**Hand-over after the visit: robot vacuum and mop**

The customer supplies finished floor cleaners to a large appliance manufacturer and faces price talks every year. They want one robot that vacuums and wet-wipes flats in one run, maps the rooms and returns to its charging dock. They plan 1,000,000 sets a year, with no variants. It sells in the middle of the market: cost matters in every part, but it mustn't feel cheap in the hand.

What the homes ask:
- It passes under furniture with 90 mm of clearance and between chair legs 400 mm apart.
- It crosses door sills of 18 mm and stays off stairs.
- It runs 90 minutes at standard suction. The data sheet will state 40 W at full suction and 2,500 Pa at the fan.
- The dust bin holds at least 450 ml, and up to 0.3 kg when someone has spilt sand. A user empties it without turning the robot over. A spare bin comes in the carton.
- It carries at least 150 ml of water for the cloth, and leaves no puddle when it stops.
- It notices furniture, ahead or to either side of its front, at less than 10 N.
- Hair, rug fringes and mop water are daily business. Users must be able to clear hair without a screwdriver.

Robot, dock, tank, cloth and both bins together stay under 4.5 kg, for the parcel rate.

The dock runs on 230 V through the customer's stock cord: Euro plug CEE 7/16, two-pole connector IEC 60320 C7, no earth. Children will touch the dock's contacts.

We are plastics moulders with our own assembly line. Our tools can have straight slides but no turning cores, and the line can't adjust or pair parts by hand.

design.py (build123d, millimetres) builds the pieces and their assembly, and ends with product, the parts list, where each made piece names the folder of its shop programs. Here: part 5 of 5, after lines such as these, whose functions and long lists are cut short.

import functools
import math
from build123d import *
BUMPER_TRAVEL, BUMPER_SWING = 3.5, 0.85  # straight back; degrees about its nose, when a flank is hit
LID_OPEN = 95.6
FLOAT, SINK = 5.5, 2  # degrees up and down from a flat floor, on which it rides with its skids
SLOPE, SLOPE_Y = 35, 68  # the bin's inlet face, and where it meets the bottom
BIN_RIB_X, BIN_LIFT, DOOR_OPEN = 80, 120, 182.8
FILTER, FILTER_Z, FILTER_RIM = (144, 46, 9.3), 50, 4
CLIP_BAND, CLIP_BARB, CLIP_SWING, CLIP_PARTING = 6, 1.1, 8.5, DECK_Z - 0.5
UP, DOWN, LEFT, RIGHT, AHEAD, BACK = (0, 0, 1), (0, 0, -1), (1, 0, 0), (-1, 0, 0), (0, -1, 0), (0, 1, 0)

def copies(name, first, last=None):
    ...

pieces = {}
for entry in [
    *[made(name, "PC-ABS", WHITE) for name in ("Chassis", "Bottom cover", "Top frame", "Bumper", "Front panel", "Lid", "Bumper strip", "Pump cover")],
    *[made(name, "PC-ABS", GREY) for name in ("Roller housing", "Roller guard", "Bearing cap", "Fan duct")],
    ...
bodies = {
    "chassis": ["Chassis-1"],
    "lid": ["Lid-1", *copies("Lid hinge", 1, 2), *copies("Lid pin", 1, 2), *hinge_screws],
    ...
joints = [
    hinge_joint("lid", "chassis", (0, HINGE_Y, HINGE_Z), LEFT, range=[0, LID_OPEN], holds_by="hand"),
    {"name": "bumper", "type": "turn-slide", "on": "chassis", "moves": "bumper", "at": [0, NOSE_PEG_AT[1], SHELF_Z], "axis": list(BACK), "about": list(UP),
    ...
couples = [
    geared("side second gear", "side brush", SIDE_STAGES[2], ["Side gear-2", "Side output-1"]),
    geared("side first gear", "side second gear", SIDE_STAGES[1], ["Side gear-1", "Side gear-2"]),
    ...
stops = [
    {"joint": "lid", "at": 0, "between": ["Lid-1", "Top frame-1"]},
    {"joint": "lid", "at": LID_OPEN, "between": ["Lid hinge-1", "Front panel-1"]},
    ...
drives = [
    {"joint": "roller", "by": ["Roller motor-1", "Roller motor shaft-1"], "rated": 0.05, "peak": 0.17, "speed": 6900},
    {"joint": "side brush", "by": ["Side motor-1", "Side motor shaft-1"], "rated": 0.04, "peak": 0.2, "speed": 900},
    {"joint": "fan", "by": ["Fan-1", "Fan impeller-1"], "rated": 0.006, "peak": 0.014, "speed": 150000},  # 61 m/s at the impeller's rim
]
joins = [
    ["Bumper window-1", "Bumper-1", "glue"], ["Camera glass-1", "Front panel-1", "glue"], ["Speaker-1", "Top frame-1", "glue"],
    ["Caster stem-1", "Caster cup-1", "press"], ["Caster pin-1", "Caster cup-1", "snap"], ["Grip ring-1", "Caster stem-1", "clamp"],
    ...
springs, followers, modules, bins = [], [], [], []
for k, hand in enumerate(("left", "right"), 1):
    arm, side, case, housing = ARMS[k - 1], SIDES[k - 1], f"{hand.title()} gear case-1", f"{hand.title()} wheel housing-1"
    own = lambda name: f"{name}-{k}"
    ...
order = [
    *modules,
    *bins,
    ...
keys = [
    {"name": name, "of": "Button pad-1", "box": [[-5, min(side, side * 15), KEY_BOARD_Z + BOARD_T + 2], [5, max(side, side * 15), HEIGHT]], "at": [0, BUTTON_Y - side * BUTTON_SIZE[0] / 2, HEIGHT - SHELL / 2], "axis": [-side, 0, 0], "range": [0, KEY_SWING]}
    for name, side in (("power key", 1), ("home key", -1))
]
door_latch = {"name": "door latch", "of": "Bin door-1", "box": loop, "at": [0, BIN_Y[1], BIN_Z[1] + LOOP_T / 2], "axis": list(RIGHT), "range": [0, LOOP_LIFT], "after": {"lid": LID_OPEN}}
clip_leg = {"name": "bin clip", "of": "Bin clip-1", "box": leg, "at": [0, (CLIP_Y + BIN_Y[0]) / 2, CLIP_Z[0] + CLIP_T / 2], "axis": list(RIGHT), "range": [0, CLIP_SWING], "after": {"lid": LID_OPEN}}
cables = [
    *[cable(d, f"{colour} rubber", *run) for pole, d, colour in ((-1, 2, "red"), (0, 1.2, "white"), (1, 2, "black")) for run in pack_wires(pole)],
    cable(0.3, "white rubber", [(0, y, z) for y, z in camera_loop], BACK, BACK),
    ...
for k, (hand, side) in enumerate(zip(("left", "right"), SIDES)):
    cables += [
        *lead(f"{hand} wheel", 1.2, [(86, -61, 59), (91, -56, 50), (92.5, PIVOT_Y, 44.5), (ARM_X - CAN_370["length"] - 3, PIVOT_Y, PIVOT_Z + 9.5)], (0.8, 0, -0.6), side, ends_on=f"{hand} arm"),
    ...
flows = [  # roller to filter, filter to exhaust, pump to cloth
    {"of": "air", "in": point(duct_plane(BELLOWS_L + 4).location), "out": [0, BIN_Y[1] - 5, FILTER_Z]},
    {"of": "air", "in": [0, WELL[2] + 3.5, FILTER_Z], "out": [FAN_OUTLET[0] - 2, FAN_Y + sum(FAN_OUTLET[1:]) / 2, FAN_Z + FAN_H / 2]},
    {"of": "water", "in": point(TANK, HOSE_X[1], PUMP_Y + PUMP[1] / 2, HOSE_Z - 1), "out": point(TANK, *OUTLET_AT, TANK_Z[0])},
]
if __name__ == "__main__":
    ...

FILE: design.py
    product = {
        "name": "Robot vacuum and mop with dock, tank, cloth and bin",
        "yearly": 1000000,
        "pieces": pieces,
        "bodies": bodies,
        "joins": joins,
        "joints": joints,
        "stops": stops,
        "couples": couples,
        "followers": followers,
        "springs": springs,
        "drives": drives,
        "bends": [*[["Filter seal-1", wall] for wall in ("Chassis-1", "Fan duct-1", "Top frame-1")], *[["Bellows-1", wall] for wall in ("Chassis-1", "Bin gasket-1", "Bin body-1")], ["Bristle tuft-3", "Right gear case-1"]],
        "limbs": [*keys, door_latch, clip_leg],
        "rolls": {"along": list(AHEAD), "wheels": [["left wheel", "Tyre-1"], ["right wheel", "Tyre-2"], ["caster roller", "Caster roller-1"]]},
        "tools": [{"on": "Bin body-1", "at": [0, SLOPE_Y, FILTER_Z], "payload_kg": 0.3}],
        "cables": cables,
        "order": order,
        "beside": ["Bin body-2", "Tank top-1", "Mop cloth-1", "Cloth binding-1", *copies("Loop patch", 1, 2), "Dock base-1", "Mains plug-1"],
        "show": [
            {"move": {"roll": -260}, "seconds": 1.2},
            {"move": {"roll": 0, "roller": 2160, "side brush": 1080, "fan": 3600}, "seconds": 2.4, "steady": True},
            {"move": {"bumper.slide": BUMPER_TRAVEL, "roller housing": FLOAT}, "seconds": 0.3},
            {"move": {"bumper.slide": 0, "roller housing": 0}, "seconds": 0.3},
            {"move": {"lid": LID_OPEN}, "seconds": 1},
            {"move": {"bin clip": CLIP_SWING}, "seconds": 0.2},
            {"move": {"bin": BIN_LIFT}, "seconds": 0.9},
        ],
        # 40 W is its rating at full suction; the run time is that of standard suction, about 19 W from the pack's 34.6 Wh with a fifth kept back
        "spec": {"grams": 4010, "volts": 14.4, "watts": 40, "run_hours": 1.5, "flows": flows},
    }
